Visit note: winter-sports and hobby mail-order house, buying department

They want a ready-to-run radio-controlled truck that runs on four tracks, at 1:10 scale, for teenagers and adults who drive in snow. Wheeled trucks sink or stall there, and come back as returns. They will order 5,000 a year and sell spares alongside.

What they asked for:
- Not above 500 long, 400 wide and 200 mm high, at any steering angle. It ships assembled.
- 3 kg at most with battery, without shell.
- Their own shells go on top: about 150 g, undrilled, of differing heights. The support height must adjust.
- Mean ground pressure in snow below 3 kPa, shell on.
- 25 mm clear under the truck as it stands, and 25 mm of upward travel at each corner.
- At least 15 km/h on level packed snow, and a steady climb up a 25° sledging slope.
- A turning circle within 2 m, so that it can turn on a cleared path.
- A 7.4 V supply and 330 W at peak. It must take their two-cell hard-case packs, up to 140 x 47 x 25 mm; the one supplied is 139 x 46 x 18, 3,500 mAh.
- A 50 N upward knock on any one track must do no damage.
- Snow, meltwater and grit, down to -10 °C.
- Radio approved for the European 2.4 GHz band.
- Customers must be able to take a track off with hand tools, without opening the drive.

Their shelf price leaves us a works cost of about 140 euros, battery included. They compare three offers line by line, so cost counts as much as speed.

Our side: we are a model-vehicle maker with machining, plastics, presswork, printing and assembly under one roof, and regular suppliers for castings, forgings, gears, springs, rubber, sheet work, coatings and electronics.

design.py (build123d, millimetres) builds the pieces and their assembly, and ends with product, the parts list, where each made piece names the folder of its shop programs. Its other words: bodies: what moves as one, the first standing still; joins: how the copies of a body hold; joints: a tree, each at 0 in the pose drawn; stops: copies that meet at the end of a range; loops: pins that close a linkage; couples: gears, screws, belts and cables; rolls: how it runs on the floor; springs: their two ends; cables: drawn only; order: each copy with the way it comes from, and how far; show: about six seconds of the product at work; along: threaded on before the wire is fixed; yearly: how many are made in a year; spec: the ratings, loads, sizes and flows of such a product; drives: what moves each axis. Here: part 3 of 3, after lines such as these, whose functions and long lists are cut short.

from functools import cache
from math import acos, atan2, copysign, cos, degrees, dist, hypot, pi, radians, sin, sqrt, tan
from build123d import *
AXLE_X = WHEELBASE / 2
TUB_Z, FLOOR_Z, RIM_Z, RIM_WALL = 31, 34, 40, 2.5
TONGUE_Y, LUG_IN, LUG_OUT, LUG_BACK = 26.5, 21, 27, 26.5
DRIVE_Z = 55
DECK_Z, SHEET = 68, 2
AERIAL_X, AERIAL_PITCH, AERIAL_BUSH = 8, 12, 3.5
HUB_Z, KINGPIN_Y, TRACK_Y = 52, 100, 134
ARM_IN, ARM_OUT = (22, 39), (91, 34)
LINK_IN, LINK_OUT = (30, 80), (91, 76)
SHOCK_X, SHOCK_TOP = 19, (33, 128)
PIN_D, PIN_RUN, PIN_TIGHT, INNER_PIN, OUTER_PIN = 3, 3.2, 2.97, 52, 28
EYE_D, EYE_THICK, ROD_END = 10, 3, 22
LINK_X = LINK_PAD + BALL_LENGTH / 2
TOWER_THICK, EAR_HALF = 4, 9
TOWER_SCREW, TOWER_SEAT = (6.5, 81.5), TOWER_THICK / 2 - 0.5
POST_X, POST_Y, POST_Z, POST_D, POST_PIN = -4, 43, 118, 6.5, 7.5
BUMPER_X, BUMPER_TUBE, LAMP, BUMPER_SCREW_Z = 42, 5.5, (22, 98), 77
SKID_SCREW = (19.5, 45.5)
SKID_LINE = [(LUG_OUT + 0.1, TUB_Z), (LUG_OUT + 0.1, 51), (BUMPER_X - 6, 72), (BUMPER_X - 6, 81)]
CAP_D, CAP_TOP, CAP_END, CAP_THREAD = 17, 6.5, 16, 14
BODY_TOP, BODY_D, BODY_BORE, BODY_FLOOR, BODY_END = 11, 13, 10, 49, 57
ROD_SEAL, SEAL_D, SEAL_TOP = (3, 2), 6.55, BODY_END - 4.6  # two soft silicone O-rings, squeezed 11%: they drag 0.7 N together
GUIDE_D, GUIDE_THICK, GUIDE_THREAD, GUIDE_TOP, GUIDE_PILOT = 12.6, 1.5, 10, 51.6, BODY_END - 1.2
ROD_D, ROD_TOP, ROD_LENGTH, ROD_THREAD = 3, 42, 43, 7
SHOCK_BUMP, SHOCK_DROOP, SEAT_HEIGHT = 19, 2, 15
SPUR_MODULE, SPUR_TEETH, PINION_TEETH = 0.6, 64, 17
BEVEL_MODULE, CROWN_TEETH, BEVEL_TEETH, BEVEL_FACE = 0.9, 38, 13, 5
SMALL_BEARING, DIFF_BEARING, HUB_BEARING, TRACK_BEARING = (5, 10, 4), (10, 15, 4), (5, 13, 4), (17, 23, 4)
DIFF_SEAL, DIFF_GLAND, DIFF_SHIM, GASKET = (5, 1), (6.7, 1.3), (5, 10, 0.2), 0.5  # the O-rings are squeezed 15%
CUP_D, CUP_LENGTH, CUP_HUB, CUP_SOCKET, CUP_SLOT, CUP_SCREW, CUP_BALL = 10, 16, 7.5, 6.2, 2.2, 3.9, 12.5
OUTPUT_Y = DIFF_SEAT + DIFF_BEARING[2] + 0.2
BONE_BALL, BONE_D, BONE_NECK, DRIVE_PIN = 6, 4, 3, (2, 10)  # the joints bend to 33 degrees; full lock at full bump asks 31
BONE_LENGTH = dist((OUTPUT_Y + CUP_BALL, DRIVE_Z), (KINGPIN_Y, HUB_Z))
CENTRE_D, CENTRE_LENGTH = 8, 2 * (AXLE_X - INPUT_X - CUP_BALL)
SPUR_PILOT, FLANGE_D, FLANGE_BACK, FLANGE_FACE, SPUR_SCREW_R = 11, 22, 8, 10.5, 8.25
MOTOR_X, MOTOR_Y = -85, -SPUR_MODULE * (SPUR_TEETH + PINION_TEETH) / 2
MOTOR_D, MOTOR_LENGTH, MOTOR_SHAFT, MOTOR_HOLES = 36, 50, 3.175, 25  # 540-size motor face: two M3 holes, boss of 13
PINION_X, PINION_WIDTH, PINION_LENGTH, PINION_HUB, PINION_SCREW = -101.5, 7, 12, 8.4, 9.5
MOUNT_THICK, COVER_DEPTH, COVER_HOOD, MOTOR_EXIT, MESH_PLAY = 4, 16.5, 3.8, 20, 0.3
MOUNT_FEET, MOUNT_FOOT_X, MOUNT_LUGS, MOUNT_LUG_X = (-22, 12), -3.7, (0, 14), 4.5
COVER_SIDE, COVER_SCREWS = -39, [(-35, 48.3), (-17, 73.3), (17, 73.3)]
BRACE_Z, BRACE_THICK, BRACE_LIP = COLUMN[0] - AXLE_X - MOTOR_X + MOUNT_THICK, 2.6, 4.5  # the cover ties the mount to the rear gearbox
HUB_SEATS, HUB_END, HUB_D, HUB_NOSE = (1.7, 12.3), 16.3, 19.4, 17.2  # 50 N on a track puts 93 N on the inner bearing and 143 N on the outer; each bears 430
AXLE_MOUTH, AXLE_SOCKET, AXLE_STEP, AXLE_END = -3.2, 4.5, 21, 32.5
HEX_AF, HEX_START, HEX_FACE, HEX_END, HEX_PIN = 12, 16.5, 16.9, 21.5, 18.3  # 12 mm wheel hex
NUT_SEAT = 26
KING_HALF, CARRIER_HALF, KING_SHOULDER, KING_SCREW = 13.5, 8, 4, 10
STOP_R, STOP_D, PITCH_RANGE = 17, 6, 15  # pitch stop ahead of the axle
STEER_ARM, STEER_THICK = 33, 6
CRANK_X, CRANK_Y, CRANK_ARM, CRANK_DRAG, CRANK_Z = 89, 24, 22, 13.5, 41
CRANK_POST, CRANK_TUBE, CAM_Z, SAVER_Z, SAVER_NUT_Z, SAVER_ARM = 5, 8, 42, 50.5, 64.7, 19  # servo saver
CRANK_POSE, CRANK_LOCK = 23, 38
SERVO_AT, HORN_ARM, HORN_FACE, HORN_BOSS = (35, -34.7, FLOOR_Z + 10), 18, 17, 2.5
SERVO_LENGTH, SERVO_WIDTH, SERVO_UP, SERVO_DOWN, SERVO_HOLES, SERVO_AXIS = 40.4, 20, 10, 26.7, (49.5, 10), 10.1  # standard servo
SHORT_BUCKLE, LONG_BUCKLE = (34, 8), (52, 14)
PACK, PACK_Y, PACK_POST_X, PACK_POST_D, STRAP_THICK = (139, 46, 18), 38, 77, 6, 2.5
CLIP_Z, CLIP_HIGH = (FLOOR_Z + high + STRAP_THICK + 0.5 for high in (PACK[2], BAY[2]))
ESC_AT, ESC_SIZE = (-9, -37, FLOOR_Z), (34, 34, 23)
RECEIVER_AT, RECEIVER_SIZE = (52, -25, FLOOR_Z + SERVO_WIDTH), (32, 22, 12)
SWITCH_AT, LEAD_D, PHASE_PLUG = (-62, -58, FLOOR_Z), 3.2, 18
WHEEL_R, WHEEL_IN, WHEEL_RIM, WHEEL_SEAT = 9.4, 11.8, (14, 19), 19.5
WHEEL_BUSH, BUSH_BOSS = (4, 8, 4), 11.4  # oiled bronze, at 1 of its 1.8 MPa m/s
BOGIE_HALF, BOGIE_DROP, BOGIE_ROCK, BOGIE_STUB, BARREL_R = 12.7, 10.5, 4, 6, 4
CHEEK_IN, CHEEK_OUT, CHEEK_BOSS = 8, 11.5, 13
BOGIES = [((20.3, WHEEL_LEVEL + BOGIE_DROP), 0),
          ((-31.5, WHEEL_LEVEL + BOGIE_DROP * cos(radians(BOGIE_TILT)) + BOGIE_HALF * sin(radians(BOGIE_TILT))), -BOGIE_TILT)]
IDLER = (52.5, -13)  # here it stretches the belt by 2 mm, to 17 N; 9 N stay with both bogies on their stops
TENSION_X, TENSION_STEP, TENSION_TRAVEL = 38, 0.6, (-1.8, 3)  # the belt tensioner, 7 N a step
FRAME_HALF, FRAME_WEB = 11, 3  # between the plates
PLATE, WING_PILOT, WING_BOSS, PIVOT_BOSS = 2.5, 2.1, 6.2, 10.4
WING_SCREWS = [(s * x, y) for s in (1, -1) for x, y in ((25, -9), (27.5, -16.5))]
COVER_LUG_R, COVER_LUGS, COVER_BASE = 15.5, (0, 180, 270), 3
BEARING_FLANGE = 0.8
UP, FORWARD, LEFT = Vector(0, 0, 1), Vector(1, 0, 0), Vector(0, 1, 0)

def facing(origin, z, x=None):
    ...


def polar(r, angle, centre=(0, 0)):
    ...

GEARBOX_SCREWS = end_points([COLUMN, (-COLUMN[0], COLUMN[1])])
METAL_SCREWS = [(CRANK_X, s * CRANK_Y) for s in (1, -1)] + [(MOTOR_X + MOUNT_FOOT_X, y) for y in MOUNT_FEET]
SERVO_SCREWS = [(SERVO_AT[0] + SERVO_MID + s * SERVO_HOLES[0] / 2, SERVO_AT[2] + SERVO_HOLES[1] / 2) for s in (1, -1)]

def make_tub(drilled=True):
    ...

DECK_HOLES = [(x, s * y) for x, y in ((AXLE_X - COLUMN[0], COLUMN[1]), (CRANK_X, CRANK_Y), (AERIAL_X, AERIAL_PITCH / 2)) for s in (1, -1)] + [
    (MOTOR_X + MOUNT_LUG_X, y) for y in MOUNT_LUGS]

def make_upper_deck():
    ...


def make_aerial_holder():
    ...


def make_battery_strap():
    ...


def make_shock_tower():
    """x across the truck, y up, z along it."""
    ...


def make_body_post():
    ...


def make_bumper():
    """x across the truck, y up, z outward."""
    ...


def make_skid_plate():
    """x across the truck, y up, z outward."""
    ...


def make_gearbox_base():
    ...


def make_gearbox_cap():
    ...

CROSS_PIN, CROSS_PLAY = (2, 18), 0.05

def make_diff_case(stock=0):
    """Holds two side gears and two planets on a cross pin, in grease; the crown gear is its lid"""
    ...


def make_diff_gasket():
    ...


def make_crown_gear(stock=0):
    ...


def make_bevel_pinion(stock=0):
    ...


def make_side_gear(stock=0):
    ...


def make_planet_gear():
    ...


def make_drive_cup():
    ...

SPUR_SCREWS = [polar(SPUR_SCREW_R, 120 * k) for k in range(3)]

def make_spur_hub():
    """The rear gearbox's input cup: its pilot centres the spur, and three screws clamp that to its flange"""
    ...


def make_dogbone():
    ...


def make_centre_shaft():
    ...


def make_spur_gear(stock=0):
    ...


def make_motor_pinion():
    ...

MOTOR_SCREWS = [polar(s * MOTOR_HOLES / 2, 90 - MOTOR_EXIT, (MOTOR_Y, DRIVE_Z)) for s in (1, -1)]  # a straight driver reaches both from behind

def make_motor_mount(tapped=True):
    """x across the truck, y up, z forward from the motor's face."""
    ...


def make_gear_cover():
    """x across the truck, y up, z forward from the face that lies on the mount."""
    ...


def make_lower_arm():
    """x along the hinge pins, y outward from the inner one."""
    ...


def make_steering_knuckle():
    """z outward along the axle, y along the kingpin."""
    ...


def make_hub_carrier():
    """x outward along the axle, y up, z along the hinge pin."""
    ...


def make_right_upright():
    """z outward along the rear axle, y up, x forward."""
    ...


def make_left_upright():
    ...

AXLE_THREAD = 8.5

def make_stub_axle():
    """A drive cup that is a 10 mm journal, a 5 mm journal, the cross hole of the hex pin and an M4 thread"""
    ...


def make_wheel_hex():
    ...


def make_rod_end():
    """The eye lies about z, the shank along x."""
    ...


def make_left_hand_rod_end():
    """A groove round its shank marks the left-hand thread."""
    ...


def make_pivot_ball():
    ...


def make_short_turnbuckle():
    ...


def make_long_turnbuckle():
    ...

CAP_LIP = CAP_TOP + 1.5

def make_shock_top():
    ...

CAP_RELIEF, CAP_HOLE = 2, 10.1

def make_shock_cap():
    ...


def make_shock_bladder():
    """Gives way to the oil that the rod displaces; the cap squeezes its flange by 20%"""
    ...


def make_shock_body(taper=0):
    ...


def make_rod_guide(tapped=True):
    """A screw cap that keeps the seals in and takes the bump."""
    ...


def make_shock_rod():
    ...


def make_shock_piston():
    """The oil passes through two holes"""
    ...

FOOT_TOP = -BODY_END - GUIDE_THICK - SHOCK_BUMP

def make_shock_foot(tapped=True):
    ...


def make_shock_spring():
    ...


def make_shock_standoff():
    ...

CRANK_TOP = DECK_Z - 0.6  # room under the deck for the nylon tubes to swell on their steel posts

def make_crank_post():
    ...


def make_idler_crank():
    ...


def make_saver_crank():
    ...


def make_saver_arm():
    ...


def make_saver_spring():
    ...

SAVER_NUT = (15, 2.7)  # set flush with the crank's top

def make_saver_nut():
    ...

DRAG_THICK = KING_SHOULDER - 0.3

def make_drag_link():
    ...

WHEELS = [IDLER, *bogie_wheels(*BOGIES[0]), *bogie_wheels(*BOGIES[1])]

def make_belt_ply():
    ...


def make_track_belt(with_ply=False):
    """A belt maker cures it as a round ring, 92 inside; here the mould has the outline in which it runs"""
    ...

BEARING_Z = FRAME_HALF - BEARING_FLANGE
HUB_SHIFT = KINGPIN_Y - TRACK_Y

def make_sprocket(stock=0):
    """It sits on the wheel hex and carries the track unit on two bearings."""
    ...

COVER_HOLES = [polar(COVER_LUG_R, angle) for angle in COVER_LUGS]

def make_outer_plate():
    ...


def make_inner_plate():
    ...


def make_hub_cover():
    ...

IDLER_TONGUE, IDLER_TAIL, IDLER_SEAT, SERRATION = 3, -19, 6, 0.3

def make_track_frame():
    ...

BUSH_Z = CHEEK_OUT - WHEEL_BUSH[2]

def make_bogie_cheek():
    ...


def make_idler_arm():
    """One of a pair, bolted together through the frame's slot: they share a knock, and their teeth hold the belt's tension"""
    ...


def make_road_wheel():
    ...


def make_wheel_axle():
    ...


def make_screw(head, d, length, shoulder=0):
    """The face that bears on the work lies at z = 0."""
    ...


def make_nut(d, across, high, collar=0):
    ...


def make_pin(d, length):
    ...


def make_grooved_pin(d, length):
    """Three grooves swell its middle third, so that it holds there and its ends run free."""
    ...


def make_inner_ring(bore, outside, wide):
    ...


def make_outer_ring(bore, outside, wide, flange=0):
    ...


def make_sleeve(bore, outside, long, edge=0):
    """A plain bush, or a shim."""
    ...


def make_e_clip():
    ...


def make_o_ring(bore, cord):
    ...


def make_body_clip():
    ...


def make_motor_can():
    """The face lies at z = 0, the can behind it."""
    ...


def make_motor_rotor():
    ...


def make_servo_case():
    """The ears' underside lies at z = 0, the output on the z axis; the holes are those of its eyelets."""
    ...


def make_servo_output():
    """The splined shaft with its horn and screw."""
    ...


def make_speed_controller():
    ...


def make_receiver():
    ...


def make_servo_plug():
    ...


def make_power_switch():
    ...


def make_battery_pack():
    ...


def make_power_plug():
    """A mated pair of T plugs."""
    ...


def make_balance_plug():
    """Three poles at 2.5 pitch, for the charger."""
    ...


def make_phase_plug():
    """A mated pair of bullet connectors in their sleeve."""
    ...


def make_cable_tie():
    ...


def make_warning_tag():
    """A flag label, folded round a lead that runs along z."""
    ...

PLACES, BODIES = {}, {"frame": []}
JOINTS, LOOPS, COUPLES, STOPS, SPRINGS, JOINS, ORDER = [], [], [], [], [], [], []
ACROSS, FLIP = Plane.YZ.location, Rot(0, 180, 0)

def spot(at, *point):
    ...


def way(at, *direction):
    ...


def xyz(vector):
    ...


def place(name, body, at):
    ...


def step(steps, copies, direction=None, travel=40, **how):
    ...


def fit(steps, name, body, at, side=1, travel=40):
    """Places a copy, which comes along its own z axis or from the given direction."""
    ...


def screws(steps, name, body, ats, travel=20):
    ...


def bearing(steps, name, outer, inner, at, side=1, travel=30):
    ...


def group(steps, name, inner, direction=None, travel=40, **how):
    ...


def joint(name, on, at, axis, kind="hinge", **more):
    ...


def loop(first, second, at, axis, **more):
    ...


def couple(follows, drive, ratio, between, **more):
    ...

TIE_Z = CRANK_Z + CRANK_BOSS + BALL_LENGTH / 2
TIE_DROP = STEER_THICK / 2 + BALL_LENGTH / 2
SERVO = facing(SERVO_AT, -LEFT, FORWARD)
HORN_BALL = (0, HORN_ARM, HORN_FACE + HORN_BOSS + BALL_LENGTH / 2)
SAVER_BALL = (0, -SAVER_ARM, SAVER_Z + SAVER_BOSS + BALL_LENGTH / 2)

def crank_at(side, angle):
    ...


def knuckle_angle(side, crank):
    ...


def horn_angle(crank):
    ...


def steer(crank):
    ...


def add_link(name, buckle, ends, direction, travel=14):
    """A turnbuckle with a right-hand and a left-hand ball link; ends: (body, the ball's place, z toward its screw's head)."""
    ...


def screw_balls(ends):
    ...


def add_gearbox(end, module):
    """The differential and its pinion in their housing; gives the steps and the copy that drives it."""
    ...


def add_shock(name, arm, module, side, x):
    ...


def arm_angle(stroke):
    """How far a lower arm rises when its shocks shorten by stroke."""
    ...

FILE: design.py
def add_track(corner, carrier, hub, peg):
    unit, axle, steps = f"{corner} track", f"{corner} axle", []
    out = hub * Pos(0, 0, -HUB_SHIFT)
    flat = out if way(out, 1, 0, 0).X > 0 else out * FLIP
    inward, across = out * FLIP, way(flat, 0, 0, -1)
    frame = fit(steps, "Track frame", unit, flat)
    rolls = [Location(), Rot(180, 0, 0)][::1 if flat is out else -1]
    mounts, seats = [unit], [[fit(steps, "Idler arm", unit, flat * Pos(*IDLER) * roll, travel=20) for roll in rolls]]
    for name, roll in zip(("Idler screw", "Track nut"), rolls):
        fit(steps, name, unit, flat * Pos(TENSION_X, IDLER[1]) * roll * Pos(0, 0, IDLER_SEAT), travel=20)
    for k, (pivot, tilt) in enumerate(BOGIES):
        bogie, at = f"{corner} bogie {k + 1}", flat * Location(pivot, tilt)
        pair = [at, at * FLIP][::1 if flat is out else -1]
        cheeks = [fit(steps, "Bogie cheek", bogie, side, travel=20) for side in pair]
        fit(steps, "Bogie screw", bogie, pair[0] * Pos(0, 0, CHEEK_BOSS))
        fit(steps, "Track nut", bogie, pair[1] * Pos(0, 0, CHEEK_BOSS), travel=10)
        joint(bogie, unit, at.position, across, range=[-BOGIE_ROCK, BOGIE_ROCK], holds_by="load", lifted=True)
        STOPS.extend({"joint": bogie, "at": s * BOGIE_ROCK, "between": [cheeks[0], frame]} for s in (1, -1))
        mounts += [bogie, bogie]
        seats += [cheeks, cheeks]
    for k, roll in enumerate(rolls):
        bushes = [place("Wheel bush", mount, flat * Pos(*p) * roll * Pos(0, 0, BUSH_Z)) for mount, p in zip(mounts, WHEELS)]
        step(steps, bushes, way(flat * roll, 0, 0, 1), 10)
        JOINS.extend([bush, seat[k], "press"] for bush, seat in zip(bushes, seats))
    pairs = [f"{corner} wheel {k + 1}" for k in range(len(WHEELS))]
    step(steps, [place("Wheel axle", body, flat * Pos(*p)) for body, p in zip(pairs, WHEELS)], across)
    for turn in (Location(), FLIP):
        wheels = [place("Road wheel", body, flat * Pos(*p) * turn) for body, p in zip(pairs, WHEELS)]
        step(steps, wheels, way(flat * turn, 0, 0, 1), 15)
        step(steps, [place("Wheel screw", body, flat * Pos(*p) * turn * Pos(0, 0, WHEEL_SEAT)) for body, p in zip(pairs, WHEELS)], way(flat * turn, 0, 0, 1), 15)
    sprocket = fit(steps, "Sprocket", axle, out)
    for side, name in ((out, "Outer plate"), (inward, "Inner plate")):
        bearing(steps, "Track bearing", unit, axle, side * Pos(0, 0, BEARING_Z))
        plate = fit(steps, name, unit, side * Pos(0, 0, FRAME_HALF), travel=20)
        screws(steps, "Wing screw", unit, [side * Pos(*p, FRAME_HALF + PLATE) for p in WING_SCREWS])
    belt, ply = place("Track belt", unit, flat), place("Belt ply", unit, flat)
    JOINS.append([belt, ply, "overmould"])
    for copy in (ply, belt):  # the endless belt, with the ply in it, is worked over the wheels with the idler slid back, then tensioned; it runs round them
        step(steps, [copy], in_place="wound")
    group(ORDER, unit, steps, way(out, 0, 0, 1))
    fit(ORDER, "Axle nut", axle, hub * Pos(0, 0, NUT_SEAT))
    fit(ORDER, "Hub cover", unit, out * Pos(0, 0, FRAME_HALF + PLATE))
    screws(ORDER, "Cover screw", unit, [out * Pos(*p, FRAME_HALF + PLATE + COVER_BASE) for p in COVER_HOLES])

    joint(unit, carrier, out.position, across, range=[-PITCH_RANGE, PITCH_RANGE], holds_by="load", lifted=True)
    STOPS.extend({"joint": unit, "at": s * PITCH_RANGE, "between": [plate, peg]} for s in (1, -1))
    for body, mount, p, wheel in zip(pairs, mounts, WHEELS, wheels):
        joint(body, mount, spot(flat, *p, 0), across)
        couple(body, axle, None, [wheel, sprocket], belt=belt)


def add_corner(end, module, side):
    world = round(way(module, 0, side, 0).Y)
    corner, front = f"{end} {'left' if world > 0 else 'right'}", end == "front"
    arm, upright, axle, bone, upper = (f"{corner} {part}" for part in ("arm", "upright", "axle", "dogbone", "link"))
    carrier = f"{corner} knuckle" if front else upright
    point = lambda yz, x=0: spot(module, x, side * yz[0], yz[1])
    centre, along, outward, pivot = point((KINGPIN_Y, HUB_Z)), way(module, 1, 0, 0), LEFT * world, FORWARD * world
    straight = facing(centre, outward, -pivot)
    hub = straight * Rot(0, knuckle_angle(world, CRANK_POSE) if front else 0, 0)

    at = facing(point(ARM_IN), pivot.cross(point(ARM_OUT) - point(ARM_IN)), pivot)
    fit(ORDER, "Lower arm", arm, at, outward, 30)
    fit(ORDER, "Inner hinge pin", "frame", facing(point(ARM_IN, LUG_OUT - INNER_PIN), along), travel=INNER_PIN + 5)
    ball, pinned, steps = point((OUTPUT_Y + CUP_BALL, DRIVE_Z)), [], []
    at = facing((ball + centre) / 2, centre - ball, along)
    shaft = fit(pinned, "Dogbone", bone, at)
    for z in (-1, 1):
        pin = fit(pinned, "Drive pin", bone, at * facing((0, -DRIVE_PIN[1] / 2, z * BONE_LENGTH / 2), (0, 1, 0)), travel=12)
        JOINS.append([pin, shaft, "press"])
    knuckle = hub * Rot(0, 0, 90 + 90 * world)
    holder = peg = fit(steps, "Steering knuckle", carrier, knuckle) if front else fit(steps, "Left upright" if world > 0 else "Right upright", carrier, hub)
    for name, z, way_in in zip(("Diff bearing", "Hub bearing"), HUB_SEATS, (-1, 1)):
        bearing(steps, name, carrier, axle, hub * Pos(0, 0, z), way_in)
    stub = fit(steps, "Stub axle", axle, hub, -1, 50)
    fit(steps, "Cup plug", axle, hub * Pos(0, 0, AXLE_SOCKET - 1), -1, 15)
    fit(steps, "Drive pin", axle, hub * facing((0, -DRIVE_PIN[1] / 2, HEX_PIN), (0, 1, 0)), travel=15)
    fit(steps, "Wheel hex", axle, hub, travel=20)
    if front:
        holder = fit(steps, "Hub carrier", upright, facing(centre, pivot, outward), -outward, 20)
        for s in (1, -1):
            fit(steps, "Shoulder screw", carrier, facing(centre + UP * s * (KING_HALF + KING_SHOULDER), UP * s), travel=15)
    group(steps, bone, pinned, path=[xyz(way(hub, 0, 0, -3.5)), xyz(-outward * 25)])
    if front:
        tie, crank = f"{corner} tie rod", f"{corner[6:]} crank"
        inner, outer = crank_at(world, CRANK_POSE) * Pos(CRANK_ARM, 0, TIE_Z), facing(spot(knuckle, -STEER_ARM, 0, 0) - UP * TIE_DROP, -UP)
        tie_ends = [(crank, inner), (carrier, outer)]
        add_link(tie, "Long turnbuckle", tie_ends, outward, 90)
    group(ORDER, upright, steps, outward, 30)
    JOINS.append([fit(ORDER, "Outer hinge pin", upright, facing(point(ARM_OUT, -OUTER_PIN / 2), along), travel=30), holder, "press"])
    ends = [("frame", facing(point(LINK_IN, LINK_X), along)), (upright, facing(point(LINK_OUT, LINK_X), along))]
    add_link(upper, "Short turnbuckle", ends, along)
    screw_balls(ends + tie_ends if front else ends)

    joint(arm, "frame", point(ARM_IN), pivot, range=[round(arm_angle(-SHOCK_DROOP), 2), round(arm_angle(SHOCK_BUMP), 2)], holds_by="load", lifted=True)
    joint(upright, arm, point(ARM_OUT), pivot)
    joint(upper, "frame", point(LINK_IN, LINK_X), pivot)
    loop(upper, upright, point(LINK_OUT, LINK_X), pivot)
    for name, x in (("outer", SHOCK_X), ("inner", -SHOCK_X)):
        add_shock(f"{corner} {name} shock", arm, module, side, x)
    if front:
        joint(carrier, upright, centre, UP)
        joint(tie, crank, inner.position, (outer.position - inner.position).normalized(), "ball")
        loop(tie, carrier, outer.position, UP, type="ball")
    spin_axis = way(hub, 0, 0, world)
    joint(axle, carrier, spot(hub, 0, 0, HUB_SEATS[1]), spin_axis)
    joint(bone, f"{corner} cup", ball, (centre - ball).normalized(), "ball")
    loop(axle, bone, centre, way(hub, 1, 0, 0), type="slot", along=xyz(spin_axis))
    couple(axle, f"{corner} cup", 1, [stub, pin])  # through the dogbone, whose pins run in the slots of both cups
    add_track(corner, carrier, hub, peg)


def add_driveline(ends):
    below = lambda p: facing((*p, TUB_Z), -UP)
    rear, spur = add_gearbox("rear", ends["rear"])
    group(ORDER, "rear gearbox", rear, UP)
    screws(ORDER, "Sunk screw 12", "frame", [below(p) for p in GEARBOX_SCREWS if p[0] < 0])
    face, steps = Pos(MOTOR_X, 0, 0) * ACROSS, []
    motor = face * Pos(MOTOR_Y, DRIVE_Z)
    turned = motor * Rot(0, 0, 180)
    fit(ORDER, "Motor mount", "frame", face, UP, 50)
    screws(ORDER, "Sunk screw 8", "frame", [below(p) for p in METAL_SCREWS[2:]])
    step(steps, [place("Motor can", "frame", motor * Rot(0, 0, -MOTOR_EXIT)), place("Motor rotor", "motor", turned)])
    hub = turned * Pos(0, 0, PINION_X - MOTOR_X)
    pinion = fit(steps, "Motor pinion", "motor", hub, -1, 20)
    fit(steps, "Set screw", "motor", hub * facing((-4.2, 0, PINION_SCREW), (-1, 0, 0)), travel=10)
    group(ORDER, "motor", steps, path=[[0, -1, 0], [0, *polar(50, 180 - MOTOR_EXIT)]])
    # the pinion is pushed against the spur with a 0.1 feeler strip between them, and the two screws are tightened
    screws(ORDER, "Socket screw 8", "frame", [face * Pos(*p, -MOUNT_THICK) * FLIP for p in MOTOR_SCREWS], 10)
    at, steps = facing((0, 0, DRIVE_Z), FORWARD, LEFT), []
    shaft = fit(steps, "Centre shaft", "centre shaft", at)
    for z in (1, -1):
        JOINS.append([fit(steps, "Drive pin", "centre shaft", at * facing((0, -DRIVE_PIN[1] / 2, z * CENTRE_LENGTH / 2), (0, 1, 0)), travel=12), shaft, "press"])
    group(ORDER, "centre shaft", steps, path=[[30, 0, 0], [0, 0, 40]])
    front, _ = add_gearbox("front", ends["front"])
    group(ORDER, "front gearbox", front, path=[[8, 0, 0], [0, 0, 50]])
    screws(ORDER, "Sunk screw 12", "frame", [below(p) for p in GEARBOX_SCREWS if p[0] > 0])
    screws(ORDER, "Pan screw 19", "frame", [Pos(x, y, DECK_Z) for x, y in GEARBOX_SCREWS if abs(x) > AXLE_X])
    cover = face * Pos(0, 0, -MOUNT_THICK)
    fit(ORDER, "Gear cover", "frame", cover, UP, 50)
    screws(ORDER, "Socket screw 20", "frame", [cover * Pos(*p, -COVER_DEPTH) * FLIP for p in COVER_SCREWS])
    screws(ORDER, "Pan screw 25", "frame", [Pos(x, y, DECK_Z + BRACE_THICK) for x, y in GEARBOX_SCREWS if -AXLE_X < x < 0], 26)
    joint("centre shaft", "frame", (0, 0, DRIVE_Z), FORWARD)
    joint("motor", "frame", spot(motor, 0, 0, MOTOR_LENGTH / 2), FORWARD)
    couple("motor", "centre shaft", -SPUR_TEETH / PINION_TEETH, [pinion, spur])


def add_steering(tub):
    step(ORDER, [place("Crank post", "frame", crank_at(s, 0)) for s in (1, -1)], UP)
    screws(ORDER, "Sunk screw 8", "frame", [facing((*p, TUB_Z), -UP) for p in METAL_SCREWS[:2]])
    left, right, steps = crank_at(1, CRANK_POSE), crank_at(-1, CRANK_POSE), []
    pivots = {"left crank": spot(left, CRANK_DRAG, 0, CRANK_Z), "right crank": spot(right, CRANK_DRAG, 0, CRANK_Z)}
    link = fit(steps, "Drag link", "drag link", Pos(sum(pivots.values(), Vector()) / 2 - UP * (KING_SHOULDER + DRAG_THICK) / 2))
    fit(steps, "Idler crank", "left crank", left)
    fit(steps, "Saver crank", "right crank", right)
    for body, p in pivots.items():
        fit(steps, "Shoulder screw", body, facing(p - UP * KING_SHOULDER, -UP))
    for name, z in (("Saver arm", 0), ("Saver spring", SAVER_Z), ("Saver nut", SAVER_NUT_Z)):
        fit(steps, name, "right crank", right * Pos(0, 0, z), travel=25)
    group(ORDER, "cranks", steps, direction=UP, travel=50)
    horn = SERVO * Rot(0, 0, horn_angle(CRANK_POSE))
    step(ORDER, [place("Servo case", "frame", SERVO), place("Servo output", "steering", horn)], UP)
    screws(ORDER, "Pan screw 9.5", "frame", [facing((x, SERVO_AT[1] - 2.5, z), -LEFT) for x, z in SERVO_SCREWS])
    a, b = horn * Pos(*HORN_BALL), right * Pos(*SAVER_BALL)
    ends = [("steering", a), ("right crank", b)]
    add_link("servo link", "Short turnbuckle", ends, UP)
    screw_balls(ends)
    joint("steering", "frame", spot(SERVO, 0, 0, SERVO_UP), -LEFT, range=[steer(CRANK_LOCK), steer(-CRANK_LOCK)])
    STOPS.extend({"joint": "steering", "at": steer(s * CRANK_LOCK), "between": [link, tub]} for s in (1, -1))
    joint("servo link", "steering", a.position, (b.position - a.position).normalized(), "ball")
    for body, at in (("left crank", left), ("right crank", right)):
        joint(body, "frame", spot(at, 0, 0, CAM_Z), UP)
    joint("drag link", "right crank", pivots["right crank"] - UP * KING_SHOULDER / 2, UP)
    loop("drag link", "left crank", pivots["left crank"] - UP * KING_SHOULDER / 2, UP)
    loop("servo link", "right crank", b.position, UP, type="ball")


def add_tower(end, module):
    at, steps = module * ACROSS, []
    fit(steps, "Shock tower", "frame", at)
    step(steps, [place("Body post", "frame", module * Pos(POST_X, s * POST_Y, POST_Z)) for s in (1, -1)], UP, 20)
    screws(steps, "Pan screw 9.5", "frame", [at * Pos(s * POST_Y, POST_Z + POST_PIN, TOWER_THICK / 2) for s in (1, -1)])
    group(ORDER, f"{end} tower", steps, UP)
    screws(ORDER, "Pan screw 9.5", "frame", [at * Pos(s * TOWER_SCREW[0], TOWER_SCREW[1], TOWER_SEAT) for s in (1, -1)])


def add_bumper(module):
    at = module * ACROSS
    fit(ORDER, "Skid plate", "frame", at)
    screws(ORDER, "Pan screw 9.5", "frame", [at * Pos(s * SKID_SCREW[0], SKID_SCREW[1], SKID_LINE[0][0] + 2.9) for s in (1, -1)])
    fit(ORDER, "Bumper", "frame", at * Pos(0, 0, BUMPER_X), travel=50)
    screws(ORDER, "Pan screw 9.5", "frame", [at * Pos(s * LAMP[0], LAMP[1], TOWER_THICK / 2 + 2.5) for s in (1, -1)], 60)
    screws(ORDER, "Pan screw 13", "frame", [at * Pos(s * LAMP[0], BUMPER_SCREW_Z, BUMPER_X + 3) for s in (1, -1)])


PLUG, BALANCE_PLUG = Pos(-81, 32, 80) * Rot(0, 0, 155), Pos(-95, 32, FLOOR_Z)
TAGS = [facing((-44, 11, 86), (1, -1, 0), (-3, -3, -1)), facing((-4, -42, 80.5), (6, -8, -3), (-3, -2, -2 / 3))]
PHASE_PLUGS = [facing((2 - 5 * k, -23, 72), -LEFT) for k in range(3)]
TIES = [facing((-35, -7, 79), (4, -1, 0), UP), facing((12, -57, 64), (0, 4, 3), (0, -3, 4))]
SERVO_PLUGS = [Pos(*RECEIVER_AT) * Pos(10.8, 3.6 * k - 5.4, RECEIVER_SIZE[2] - 7) for k in range(2)]

def add_electrics(tub):
    deck, steps = Pos(0, 0, DECK_Z), []
    fit(steps, "Upper deck", "frame", deck)
    fit(steps, "Aerial holder", "frame", deck * Pos(AERIAL_X, 0, SHEET))
    screws(steps, "Pan screw 9.5", "frame", [deck * Pos(*p) * FLIP for p in DECK_HOLES[4:6]])
    group(ORDER, "deck", steps, UP, 70)
    screws(ORDER, "Pan screw 25", "frame", [deck * Pos(*p, SHEET) for p in DECK_HOLES[:2]], 26)
    screws(ORDER, "Button screw", "frame", [deck * Pos(*p, SHEET) for p in DECK_HOLES[2:4] + DECK_HOLES[6:]])
    for name, at, base in (("Speed controller", ESC_AT, tub), ("Power switch", SWITCH_AT, tub), ("Receiver", RECEIVER_AT, "Servo case-1")):
        JOINS.append([fit(ORDER, name, "frame", Pos(*at)), base, "glue"])
    for at in SERVO_PLUGS:
        JOINS.append([fit(ORDER, "Servo plug", "frame", at), "Receiver-1", "press"])  # held by the friction of its contacts
    step(ORDER, [place("Battery pack", "frame", Pos(0, PACK_Y, FLOOR_Z))], path=[[0, 0, 3.5], [0, 8, 3.5], [0, 60, 0]])
    fit(ORDER, "Battery strap", "frame", Pos(0, PACK_Y, FLOOR_Z + PACK[2]), travel=40)
    for s in (1, -1):
        JOINS.append([fit(ORDER, "Body clip", "frame", Pos(s * PACK_POST_X, PACK_Y, CLIP_Z) * Rot(0, 0, 90 - 90 * s), -FORWARD * s, 15), tub, "snap"])
    fit(ORDER, "Power plug", "frame", PLUG)
    fit(ORDER, "Balance plug", "frame", BALANCE_PLUG, travel=20)
    step(ORDER, [place("Phase plug", "frame", at) for at in PHASE_PLUGS], UP)
    # the ties are drawn tight round the leads; the tags are folded round them and stuck to themselves
    step(ORDER, [*[place("Warning tag", "frame", at) for at in TAGS], *[place("Cable tie", "frame", at) for at in TIES]], in_place="tied")


def lay_out():
    ends = {"front": Pos(AXLE_X, 0, 0), "rear": Rot(0, 0, 180) * Pos(AXLE_X, 0, 0)}
    tub = place("Tub", "frame", Location())
    step(ORDER, [tub])
    add_steering(tub)
    add_driveline(ends)
    for end, module in ends.items():
        add_tower(end, module)
        for side in (1, -1):
            add_corner(end, module, side)
        add_bumper(module)
    add_electrics(tub)


lay_out()
ROLLING = ["rear left wheel 3", BODIES["rear left wheel 3"][1]]  # the belts lie on the floor, and the road wheels roll on them
FREEDOMS = [entry for entry in JOINTS if entry["name"].endswith(("steering", " arm", "left output", "centre shaft"))]
for entry in FREEDOMS:
    entry["after"] = {other["name"]: 0 for other in FREEDOMS if other is not entry}


def copies(name, piece):
    return [at * piece for at in PLACES[name]]


if __name__ == "__main__":
    assembly = Compound(children=[
        *copies("Tub", make_tub()),  # Tub
        *copies("Crank post", make_crank_post()),  # Crank post
        *copies("Drag link", make_drag_link()),  # Drag link
        *copies("Idler crank", make_idler_crank()),  # Idler crank
        *copies("Saver crank", make_saver_crank()),  # Saver crank
        *copies("Saver arm", make_saver_arm()),  # Saver arm
        *copies("Saver spring", make_saver_spring()),  # Saver spring
        *copies("Saver nut", make_saver_nut()),  # Saver nut
        *copies("Short turnbuckle", make_short_turnbuckle()),  # Short turnbuckle
        *copies("Diff case", make_diff_case()),  # Diff case
        *copies("Side gear", make_side_gear()),  # Side gear
        *copies("Planet gear", make_planet_gear()),  # Planet gear
        *copies("Crown gear", make_crown_gear()),  # Crown gear
        *copies("Drive cup", make_drive_cup()),  # Drive cup
        *copies("Bevel pinion", make_bevel_pinion()),  # Bevel pinion
        *copies("Diff gasket", make_diff_gasket()),  # Diff gasket
        *copies("Spur hub", make_spur_hub()),  # Spur hub
        *copies("Spur gear", make_spur_gear()),  # Spur gear
        *copies("Gearbox base", make_gearbox_base()),  # Gearbox base
        *copies("Gearbox cap", make_gearbox_cap()),  # Gearbox cap
        *copies("Motor mount", make_motor_mount()),  # Motor mount
        *copies("Motor pinion", make_motor_pinion()),  # Motor pinion
        *copies("Centre shaft", make_centre_shaft()),  # Centre shaft
        *copies("Gear cover", make_gear_cover()),  # Gear cover
        *copies("Shock tower", make_shock_tower()),  # Shock tower
        *copies("Body post", make_body_post()),  # Body post
        *copies("Lower arm", make_lower_arm()),  # Lower arm
        *copies("Dogbone", make_dogbone()),  # Dogbone
        *copies("Steering knuckle", make_steering_knuckle()),  # Steering knuckle
        *copies("Stub axle", make_stub_axle()),  # Stub axle
        *copies("Wheel hex", make_wheel_hex()),  # Wheel hex
        *copies("Hub carrier", make_hub_carrier()),  # Hub carrier
        *copies("Long turnbuckle", make_long_turnbuckle()),  # Long turnbuckle
        *copies("Shock body", make_shock_body()),  # Shock body
        *copies("Rod guide", make_rod_guide()),  # Rod guide
        *copies("Shock rod", make_shock_rod()),  # Shock rod
        *copies("Shock piston", make_shock_piston()),  # Shock piston
        *copies("Shock bladder", make_shock_bladder()),  # Shock bladder
        *copies("Shock top", make_shock_top()),  # Shock top
        *copies("Shock cap", make_shock_cap()),  # Shock cap
        *copies("Shock spring", make_shock_spring()),  # Shock spring
        *copies("Shock foot", make_shock_foot()),  # Shock foot
        *copies("Shock standoff", make_shock_standoff()),  # Shock standoff
        *copies("Track frame", make_track_frame()),  # Track frame
        *copies("Bogie cheek", make_bogie_cheek()),  # Bogie cheek
        *copies("Idler arm", make_idler_arm()),  # Idler arm
        *copies("Wheel axle", make_wheel_axle()),  # Wheel axle
        *copies("Road wheel", make_road_wheel()),  # Road wheel
        *copies("Sprocket", make_sprocket()),  # Sprocket
        *copies("Outer plate", make_outer_plate()),  # Outer plate
        *copies("Inner plate", make_inner_plate()),  # Inner plate
        *copies("Track belt", make_track_belt()),  # Track belt
        *copies("Hub cover", make_hub_cover()),  # Hub cover
        *copies("Skid plate", make_skid_plate()),  # Skid plate
        *copies("Bumper", make_bumper()),  # Bumper
        *copies("Right upright", make_right_upright()),  # Right upright
        *copies("Left upright", make_left_upright()),  # Left upright
        *copies("Upper deck", make_upper_deck()),  # Upper deck
        *copies("Aerial holder", make_aerial_holder()),  # Aerial holder
        *copies("Battery strap", make_battery_strap()),  # Battery strap
        *copies("Axle nut", make_nut(4, 7, 3.2, 1.8)),  # Axle nut
        *copies("Balance plug", make_balance_plug()),  # Balance plug
        *copies("Battery pack", make_battery_pack()),  # Battery pack
        *copies("Belt ply", make_belt_ply()),  # Belt ply
        *copies("Body clip", make_body_clip()),  # Body clip
        *copies("Bogie screw", make_screw("washer", 2.5, 30)),  # Bogie screw
        *copies("Button screw", make_screw("button", 3, 6)),  # Button screw
        *copies("Cable tie", make_cable_tie()),  # Cable tie
        *copies("Case screw", make_screw("pan", 2, 8)),  # Case screw
        *copies("Cover screw", make_screw("socket", 2.5, 6)),  # Cover screw
        *copies("Cross pin", make_pin(*CROSS_PIN)),  # Cross pin
        *copies("Cup plug", make_o_ring(2, 2)),  # Cup plug
        *copies("Diff bearing inner ring", make_inner_ring(*DIFF_BEARING)),  # Diff bearing inner ring
        *copies("Diff bearing outer ring", make_outer_ring(*DIFF_BEARING)),  # Diff bearing outer ring
        *copies("Diff seal", make_o_ring(*DIFF_SEAL)),  # Diff seal
        *copies("Diff shim", make_sleeve(DIFF_SHIM[0] + 0.1, *DIFF_SHIM[1:])),  # Diff shim
        *copies("Drive pin", make_pin(*DRIVE_PIN)),  # Drive pin
        *copies("Hub bearing inner ring", make_inner_ring(*HUB_BEARING)),  # Hub bearing inner ring
        *copies("Hub bearing outer ring", make_outer_ring(*HUB_BEARING)),  # Hub bearing outer ring
        *copies("Idler screw", make_screw("washer", 2.5, 16)),  # Idler screw
        *copies("Inner hinge pin", make_pin(PIN_D, INNER_PIN)),  # Inner hinge pin
        *copies("Left-hand pivot ball", make_pivot_ball()),  # Left-hand pivot ball
        *copies("Left-hand rod end", make_left_hand_rod_end()),  # Left-hand rod end
        *copies("Motor can", make_motor_can()),  # Motor can
        *copies("Motor rotor", make_motor_rotor()),  # Motor rotor
        *copies("Outer hinge pin", make_grooved_pin(PIN_D, OUTER_PIN)),  # Outer hinge pin
        *copies("Pan screw 13", make_screw("pan", 2.9, 13)),  # Pan screw 13
        *copies("Pan screw 19", make_screw("pan", 2.9, 19)),  # Pan screw 19
        *copies("Pan screw 25", make_screw("pan", 2.9, 25)),  # Pan screw 25
        *copies("Pan screw 9.5", make_screw("pan", 2.9, 9.5)),  # Pan screw 9.5
        *copies("Phase plug", make_phase_plug()),  # Phase plug
        *copies("Piston clip", make_e_clip()),  # Piston clip
        *copies("Pivot ball", make_pivot_ball()),  # Pivot ball
        *copies("Power plug", make_power_plug()),  # Power plug
        *copies("Power switch", make_power_switch()),  # Power switch
        *copies("Receiver", make_receiver()),  # Receiver
        *copies("Rod end", make_rod_end()),  # Rod end
        *copies("Rod seal", make_o_ring(*ROD_SEAL)),  # Rod seal
        *copies("Servo case", make_servo_case()),  # Servo case
        *copies("Servo output", make_servo_output()),  # Servo output
        *copies("Servo plug", make_servo_plug()),  # Servo plug
        *copies("Set screw", make_screw("set", 3, 3)),  # Set screw
        *copies("Shoulder screw", make_screw("pan", 2.9, KING_SCREW, KING_SHOULDER)),  # Shoulder screw
        *copies("Small bearing inner ring", make_inner_ring(*SMALL_BEARING)),  # Small bearing inner ring
        *copies("Small bearing outer ring", make_outer_ring(*SMALL_BEARING)),  # Small bearing outer ring
        *copies("Socket screw 20", make_screw("socket", 3, 20)),  # Socket screw 20
        *copies("Socket screw 8", make_screw("socket", 3, 8)),  # Socket screw 8
        *copies("Speed controller", make_speed_controller()),  # Speed controller
        *copies("Sunk screw 12", make_screw("sunk", 3, 12)),  # Sunk screw 12
        *copies("Sunk screw 8", make_screw("sunk", 3, 8)),  # Sunk screw 8
        *copies("Track bearing inner ring", make_inner_ring(*TRACK_BEARING)),  # Track bearing inner ring
        *copies("Track bearing outer ring", make_outer_ring(*TRACK_BEARING, BEARING_FLANGE)),  # Track bearing outer ring
        *copies("Track nut", make_nut(2.5, 5, 2, 0.75)),  # Track nut
        *copies("Warning tag", make_warning_tag()),  # Warning tag
        *copies("Wheel bush", make_sleeve(*WHEEL_BUSH, 0.2)),  # Wheel bush
        *copies("Wheel screw", make_screw("socket", 2.5, 6)),  # Wheel screw
        *copies("Wing screw", make_screw("washer", 2.5, 10)),  # Wing screw
    ])

BLACK, BLUE, BRIGHT, DARK = "#1c1d1f plastic", "#14a0dc anodised aluminium", "chrome", "blackened steel"


def made(material, finish=BLACK, **more):
    return {"material": material, "finish": finish, **more}


def thread(male, d, pitch, start, end, left=False):
    return {"male": male, "d": d, "pitch": pitch, "from": list(start), "to": list(end), **({"left": True} if left else {})}


def forming(name, d, length, start=0):
    """A screw that forms its own thread in plastic."""
    return {"bought": name, "material": "steel", "finish": DARK, "threads": [thread(True, d, -0.4 * d, (0, 0, -start), (0, 0, -length))]}


def standard(name, finish=DARK):
    return {"bought": name, "finish": finish}


def unit(name, material, finish, grams, **more):
    return {"bought": name, "material": material, "finish": finish, "grams": grams, **more}


def buckle_threads(length, grip):
    """The one toward +z is left-handed, so a turn changes the length by 1; both run tight in the nylon of the rod ends, which locks them"""
    return [thread(True, 3, 0.5, (0, 0, s * length / 2), (0, 0, s * (grip / 2 + 1.5)), left=s > 0) for s in (1, -1)]


MOTOR = "brushless inrunner motor 3650, 3300 KV, 7.4 V 45 A, sensorless"
STEERING_SERVO = "hobby servo standard 55 g, metal gears, 1 N m, 6 V, splash-proof, with horn"
BALL_LINK, LEFT_BALL_LINK = (f"nylon rod end M3 {hand}-hand with captive 6.8 mm ball, bore 3" for hand in ("right", "left"))
MADE = {
    **{name: made("PA6-GF30") for name in ("Tub", "Gearbox base", "Gearbox cap", "Shock tower", "Diff case", "Steering knuckle", "Hub carrier", "Left upright", "Right upright",
                                           "Wheel hex", "Body post", "Track frame", "Idler arm", "Sprocket", "Gear cover")},
    **{name: made("PA6") for name in ("Aerial holder", "Battery strap", "Bumper", "Skid plate", "Lower arm", "Shock top", "Idler crank", "Drag link", "Hub cover", "Bogie cheek")},
    **{name: made("acetal (POM)") for name in ("Spur gear", "Shock piston", "Saver arm")},
    **{name: made("alloy steel 42CrMo4", DARK) for name in ("Bevel pinion", "Side gear", "Planet gear", "Dogbone")},
    **{name: made("aluminium 5052-H32", BLUE) for name in ("Upper deck", "Inner plate")},
    "Outer plate": made("aluminium 5052-H32", BLUE, threads=[thread(False, 2.5, 0.45, (*p, PLATE), (*p, 0)) for p in COVER_HOLES]),
    "Road wheel": made("acetal (POM)", "#2c2f31 plastic"),
    "Track belt": made("rubber NR", "#43484b plastic"),  # a soft tyre compound of 40 Shore A, 45 at most, so that the drive rolls its moulded corners out; the grade names no hardness
    "Shock bladder": made("rubber NBR", "black rubber"),
    "Crown gear": made("zinc", "zinc"),
    "Diff gasket": made("card", "#9db8a0 plastic"),  # oil-proof gasket paper
    "Centre shaft": made("aluminium 7075-T6", BLUE),
    "Motor mount": made("aluminium A380", "black paint", threads=[
        *[thread(False, 3, 0.5, (x, FLOOR_Z, MOUNT_FOOT_X), (x, FLOOR_Z + 8, MOUNT_FOOT_X)) for x in MOUNT_FEET],
        *[thread(False, 3, 0.5, (x, DECK_Z, MOUNT_LUG_X), (x, DECK_Z - 6, MOUNT_LUG_X)) for x in MOUNT_LUGS],
        *[thread(False, 3, 0.5, (*p, -MOUNT_THICK), (*p, 0)) for p in COVER_SCREWS]]),
    "Motor pinion": made("case-hardening steel 16MnCr5", DARK),
    "Drive cup": made("case-hardening steel 16MnCr5", DARK),
    "Spur hub": made("case-hardening steel 16MnCr5", DARK, threads=[thread(False, 2.5, 0.45, (*p, FLANGE_FACE), (*p, FLANGE_BACK)) for p in SPUR_SCREWS]),
    "Stub axle": made("alloy steel 42CrMo4", DARK, threads=[thread(True, 4, 0.7, (0, 0, AXLE_END), (0, 0, AXLE_END - AXLE_THREAD))]),
    "Short turnbuckle": made("cold-heading steel C10C", BRIGHT, threads=buckle_threads(*SHORT_BUCKLE)),
    "Long turnbuckle": made("cold-heading steel C10C", BRIGHT, threads=buckle_threads(*LONG_BUCKLE)),
    "Shock cap": made("aluminium 6061-T6", BLUE, threads=[thread(False, CAP_THREAD, 0.75, (0, 0, -CAP_END), (0, 0, -CAP_LIP - CAP_RELIEF))]),
    "Shock body": made("PA6", threads=[thread(True, CAP_THREAD, 0.75, (0, 0, -BODY_TOP), (0, 0, -CAP_END - 1)), thread(True, GUIDE_THREAD, 0.75, (0, 0, -GUIDE_PILOT), (0, 0, -GUIDE_TOP))]),
    "Rod guide": made("acetal (POM)", threads=[thread(False, GUIDE_THREAD, 0.75, (0, 0, -GUIDE_TOP), (0, 0, -GUIDE_PILOT))]),
    "Shock rod": made("stainless steel 303", BRIGHT, threads=[thread(True, ROD_D, 0.5, (0, 0, -ROD_TOP - ROD_LENGTH), (0, 0, ROD_THREAD + 1 - ROD_TOP - ROD_LENGTH))]),
    "Shock foot": made("PA6", threads=[thread(False, ROD_D, 0.5, (0, 0, FOOT_TOP), (0, 0, FOOT_TOP - 9))]),
    "Shock spring": made("spring steel", DARK),
    "Shock standoff": made("cold-heading steel C10C", BRIGHT),
    "Crank post": made("free-cutting steel 11SMnPb30", "zinc steel"),
    "Saver crank": made("PA6", threads=[thread(True, CRANK_TUBE, 0.75, (0, 0, CRANK_TOP), (0, 0, SAVER_NUT_Z - 1))]),
    "Saver spring": made("spring steel", DARK),
    "Saver nut": made("aluminium 6061-T6", "aluminium", threads=[thread(False, CRANK_TUBE, 0.75, (0, 0, 0), (0, 0, SAVER_NUT[1]))]),
    "Wheel axle": made("stainless steel 303", "stainless steel"),
}
BOUGHT = {  # every screw that goes into metal has a locking patch
    **{f"Pan screw {length}": standard(f"TAPPING 2.9x{length}") for length in (9.5, 13, 19, 25)},
    **{f"Socket screw {length}": standard(f"ISO4762 M3x{length}") for length in (8, 20)},
    "Sunk screw 8": standard("ISO10642 M3x8"),
    "Button screw": standard("ISO7380 M3x6"),
    "Set screw": standard("ISO4026 M3x3"),
    "Wheel screw": unit("socket screw M2.5 x 6 with locking patch", "steel", DARK, 0.4, threads=[thread(True, 2.5, 0.45, (0, 0, 0), (0, 0, -6))]),
    "Cover screw": standard("ISO4762 M2.5x6"),
    **{name: unit(f"washer-head socket screw M2.5 x {length}", "steel", DARK, grams, threads=[thread(True, 2.5, 0.45, (0, 0, 0), (0, 0, -length))])
       for name, length, grams in (("Bogie screw", 30, 1.4), ("Idler screw", 16, 1))},
    "Track nut": standard("ISO10511 M2.5"),
    "Axle nut": standard("ISO10511 M4", "zinc steel"),
    "Drive pin": unit("hardened dowel pin 2 m6 x 10, steel, ISO 8734", "steel", "steel", 0.25),
    "Cross pin": unit("hardened dowel pin 2 m6 x 18, steel, ISO 8734", "steel", "steel", 0.45),
    "Inner hinge pin": unit("hardened and ground hinge pin 3 x 52", "steel", "steel", 2.9),
    "Outer hinge pin": unit("centre-grooved pin 3 x 28, ISO 8742", "steel", "steel", 1.5),
    "Piston clip": standard("DIN6799 2.3"),
    "Cup plug": standard("ORING 2x2", "black rubber"),
    "Rod seal": unit("O-ring 3 x 2, silicone, 40 Shore A", "silicone", "#c0402e plastic", 0.06),
    "Diff seal": standard("ORING 5x1", "black rubber"),
    "Diff shim": unit("shim ring 5 x 10 x 0.2, steel, DIN 988", "steel", "steel", 0.09),
    "Wheel bush": unit("sintered bronze bush 4 x 8 x 4", "sintered bronze SINT-A50, oil-soaked", "bronze", 1),
    "Belt ply": unit("endless woven nylon belt sleeve 46 x 0.3 x 297, dipped for rubber, 0.5 N/mm at 1%", "fabric", "#d8d0b8 plastic", 3.5, flexible=True),
    "Sunk screw 12": forming("countersunk thread-forming screw 3 x 12", 3, 12, 2),
    "Wing screw": forming("washer-head thread-forming socket screw 2.5 x 10", 2.5, 10),
    "Case screw": forming("pan-head thread-forming screw 2 x 8", 2, 8),
    "Shoulder screw": forming("thread-forming shoulder screw 4 x 4, 2.9 x 6", 2.9, KING_SCREW, KING_SHOULDER),
    **{f"{name} {ring} ring": unit(bought, "bearing steel", "steel", grams * share) for ring, share in (("inner", 0.35), ("outer", 0.65)) for name, bought, grams in (
        ("Small bearing", "sealed ball bearing MR105, 5 x 10 x 4", 1.2), ("Diff bearing", "sealed ball bearing 6700, 10 x 15 x 4", 2),
        ("Hub bearing", "sealed ball bearing 695, 5 x 13 x 4", 2.4), ("Track bearing", "sealed flanged ball bearing F6703, 17 x 23 x 4", 4.4))},
    "Rod end": unit(BALL_LINK, "PA6", BLACK, 0.6, threads=[thread(False, 3, 0.5, (ROD_END, 0, 0), (ROD_END - 13, 0, 0))]),
    "Pivot ball": unit(BALL_LINK, "brass", BRIGHT, 1.1),
    "Left-hand rod end": unit(LEFT_BALL_LINK, "PA6", BLACK, 0.6, threads=[thread(False, 3, 0.5, (ROD_END, 0, 0), (ROD_END - 13, 0, 0), left=True)]),
    "Left-hand pivot ball": unit(LEFT_BALL_LINK, "brass", BRIGHT, 1.1),
    "Warning tag": unit("battery warning tag", "PVC", "#f0dc3c plastic", 0.2, flexible=True),
    "Cable tie": unit("cable tie 2.5 mm", "PA6", "white plastic", 0.2),
    "Body clip": unit("R-clip 1 mm, for 6 mm post", "spring steel", BRIGHT, 0.4, flexible=True),
    "Motor can": unit(MOTOR, "aluminium", BLUE, 135, threads=[thread(False, 3, 0.5, (0, s * MOTOR_HOLES / 2, 0), (0, s * MOTOR_HOLES / 2, 6)) for s in (1, -1)]),
    "Motor rotor": unit(MOTOR, "steel", "steel", 40),
    "Servo case": unit(STEERING_SERVO, "PA6-GF30", BLACK, 52),
    "Servo output": unit(STEERING_SERVO, "PA6-GF30", BLACK, 3),
    "Speed controller": unit("waterproof brushless speed controller 7.4 V 60 A with fan, 6 V 3 A regulator and low-voltage cut-off", "ABS", BLACK, 85),
    "Receiver": unit("2.4 GHz radio receiver 6 V, 3 channels, splash-proof, with failsafe", "ABS", BLACK, 9),
    "Servo plug": unit("three-pin servo plug, 2.54 pitch", "PA6", BLACK, 0.4),
    "Power switch": unit("sealed slide switch 7.4 V 1 A in its case", "ABS", "#e4e6dc plastic", 3),
    "Battery pack": unit("lithium polymer battery pack 7.4 V 3500 mAh, 25 C, 2 cells, hard case, with balance lead", "ABS", "#26282a plastic", 220),
    "Balance plug": unit("balance plug JST XH, 3 poles", "PA6", "white plastic", 0.3),
    "Phase plug": unit("bullet connector pair 3.5 mm, 50 A, sleeved", "brass", BLACK, 1.5),
    "Power plug": unit("T plug pair 60 A", "PA6", "#d8283c plastic", 5),
}


def cable(d, colour, *points):
    points = [Vector(p) for p in points]
    ways = [(points[min(k + 1, len(points) - 1)] - points[max(k - 1, 0)]).normalized() for k in range(len(points))]
    return {"d": d, "finish": colour + " plastic", "through": [["frame", xyz(p), xyz(w)] for p, w in zip(points, ways)]}


RED, LEAD, PHASES = "#d8302a", "#202224", ("#e8642c", "#4a62c8", "#f0dc3c")
CABLES = [
    cable(LEAD_D, RED, (-69, 53, 43), (-82, 54, 44), (-97, 52, 55), (-102, 47, 69), (-97, 43, 78), spot(PLUG, 7.5, -3, 0)),
    cable(LEAD_D, LEAD, (-69, 48, 43), (-84, 48, 44), (-100, 45, 55), (-105, 41, 69), (-99, 37, 78), spot(PLUG, 7.5, 3, 0)),
    *[cable(1.2, colour, (-69, 28 + dy, 43), (-77, 28 + dy, 42), (-85, 31 + 1.5 * dy, 37.5), spot(BALANCE_PLUG, 3.75, 2 * dy, 2)) for dy, colour in ((-1.25, LEAD), (0, "white"), (1.25, RED))],
    cable(LEAD_D, RED, spot(PLUG, -7.5, -3, 0), (-61, 26, 84), *[spot(TAGS[0], 0, 0, z) for z in (-9, 0, 9)], (-21, -17, 86), *[spot(TAGS[1], 0, 0, z) for z in (-9, 0, 9)],
          (6, -59, 73), (6, -65, 61), (4, -63, 50), (3, -54, 44)),
    cable(LEAD_D, LEAD, spot(PLUG, -7.5, 3, 0), (-64, 18, 85), (-49, 4, 89), (-31, -10, 90), (-18, -27, 90), (-11, -44, 86), (-7, -61, 78), (-6, -67, 62), (-8, -63, 50), (-9, -54, 44)),
    *[cable(2.5, colour, (-35, -27 - 3 * k, 65 - k), (-25, -28 - 3 * k, 69 + k), (-16 + k, -21 - k, 73 + 2.6 * k), (-23, -11, 75.5 + 2.6 * k), spot(TIES[0], 2.6 * k - 2.6, 1.4, 0), (-52, -8, 73 + 2.6 * k),
            (-64, -1, 72.5 + 2.6 * k), (-55, 5, 73 + 2.6 * k), spot(TIES[0], 2.6 * k - 2.6, -1.4, 0), (-10 - 3 * k, -5 - 3 * k, 76 + 2.2 * k), spot(at, 0, 0, -7), at.position)
      for k, (colour, at) in enumerate(zip(PHASES, PHASE_PLUGS))],
    *[cable(2.5, colour, spot(at, 0, 0, PHASE_PLUG), spot(at, 0, 0, PHASE_PLUG + 4), (-7 - 5 * k, -55, 68), (-14 - 3.5 * k, -61, 58), (-16 - 3 * k, -54, 50)) for k, (colour, at) in enumerate(zip(PHASES, PHASE_PLUGS))],
    *[cable(1.3, colour, (-52, -58 + dy, 38), (-40, -58 + dy, 38), (-26, -59 + dy, 40), (-12, -61 + dy, 42), (2, -62 + dy, 40), (9, -62 + dy, 44), (10 + dy, -63, 56), spot(TIES[1], -1.5, dy, 0), (12 + dy, -48, 66), (14 + dy, -41, 57), (8, -41 + dy, 48))
      for dy, colour in ((-0.7, "white"), (0.7, RED))],
    *[cable(1.2, colour, (8, -48 + dx, 45), (15 + dx, -54, 45), (14 + dx, -63, 55), spot(TIES[1], 1, dx, 0), (19 + dx, -46, 71), (42, -42 + dx, 73), (58, -42 + dx, 79), (65, -38 + dx, 82), spot(SERVO_PLUGS[0], 2 * dx, 0, 17), spot(SERVO_PLUGS[0], 2 * dx, 0, 12))
      for dx, colour in ((-1.2, "white"), (0, RED), (1.2, LEAD))],
    *[cable(1.2, colour, (25, -14 + dx, 38), (17 + dx, -16, 42), (14 + dx, -24, 56), (18 + dx, -33, 68), (36, -35 + dx, 73), (54, -34 + dx, 81), (61, -31 + dx, 84), spot(SERVO_PLUGS[1], 2 * dx, 0, 17), spot(SERVO_PLUGS[1], 2 * dx, 0, 12))
      for dx, colour in ((-1.2, "white"), (0, RED), (1.2, LEAD))],
    cable(1.2, "#d8d8dc", (36, -17, 63), (24, -9, 63), (14, -1, 63), (AERIAL_X, 0, 66), (AERIAL_X, 0, 68), (AERIAL_X, 0, 72), (AERIAL_X, 0, 80), (13, 0, 85), (26, 0, 88), (63, 2, 95), (94, 6, 103), (120, 14, 113), (129, 21, 122)),
]


def pose(seconds, half_turns, crank, front=0, rear=0, gain=0):
    move = {"centre shaft": 180 * half_turns * CROWN_TEETH / BEVEL_TEETH, "steering": steer(crank)}
    for end, share in (("front", front), ("rear", rear)):
        move[f"{end} left output"] = gain
        for side in ("left", "right"):
            move.update({f"{end} {side} arm": share * arm_angle(SHOCK_BUMP), f"{end} {side} track": -share * PITCH_RANGE})
    return {"move": move, "seconds": seconds}


product = {
    "name": "RC four-track snow truck 1:10",
    "yearly": 5000,
    "pieces": {**{name: {"folder": name.lower().replace(" ", "_"), **piece} for name, piece in MADE.items()}, **BOUGHT},
    "bodies": BODIES,
    "joins": JOINS,
    "joints": JOINTS,
    "stops": STOPS,
    "loops": LOOPS,
    "couples": COUPLES,
    "springs": SPRINGS,
    "drives": [{"joint": "centre shaft", "by": ["Motor can-1", "Motor rotor-1"], "rated": 0.25, "peak": 0.49, "speed": 38900},
               {"joint": "steering", "by": ["Servo case-1", "Servo output-1"], "rated": 0.3, "peak": 0.9, "speed": 350}],
    "order": ORDER,
    "spec": {"size": [425, 345, 165], "grams": 2600, "volts": 7.4, "watts": 330,
             "loads": [{"joint": "centre shaft", "newton_metres": 0.49}, {"on": "Track frame-1", "newtons": 50, "way": [0, 0, 1]}]},
    "rolls": {"along": [1, 0, 0], "wheels": [ROLLING], "driven_by": ROLLING[0]},
    # Rails: 7.4 V, 45 A peak from the pack through the T plug to the controller; 6 V, 3 A from its regulator to receiver and servo.
    # Motor: three phases from the controller through bullet plugs, sensorless, braked through its windings. Fan: inside the controller.
    # Pack: no protection of its own; the controller cuts off at 3.2 V a cell, and the charger watches each cell through the balance plug.
    # Servo: channel 1. Throttle: channel 2. The switch enables the controller, which stops on signal loss; the T plug cuts all.
    "cables": CABLES,
    "show": [pose(0.8, 1, 0), pose(1, 3, 0, front=0.7), pose(1, 5, 0, rear=0.7), pose(0.6, 6, 0), pose(0.7, 6, 1 - CRANK_LOCK), pose(1, 6, CRANK_LOCK - 1), pose(0.3, 6, CRANK_POSE), pose(1, 3, CRANK_POSE, gain=-90)],
}
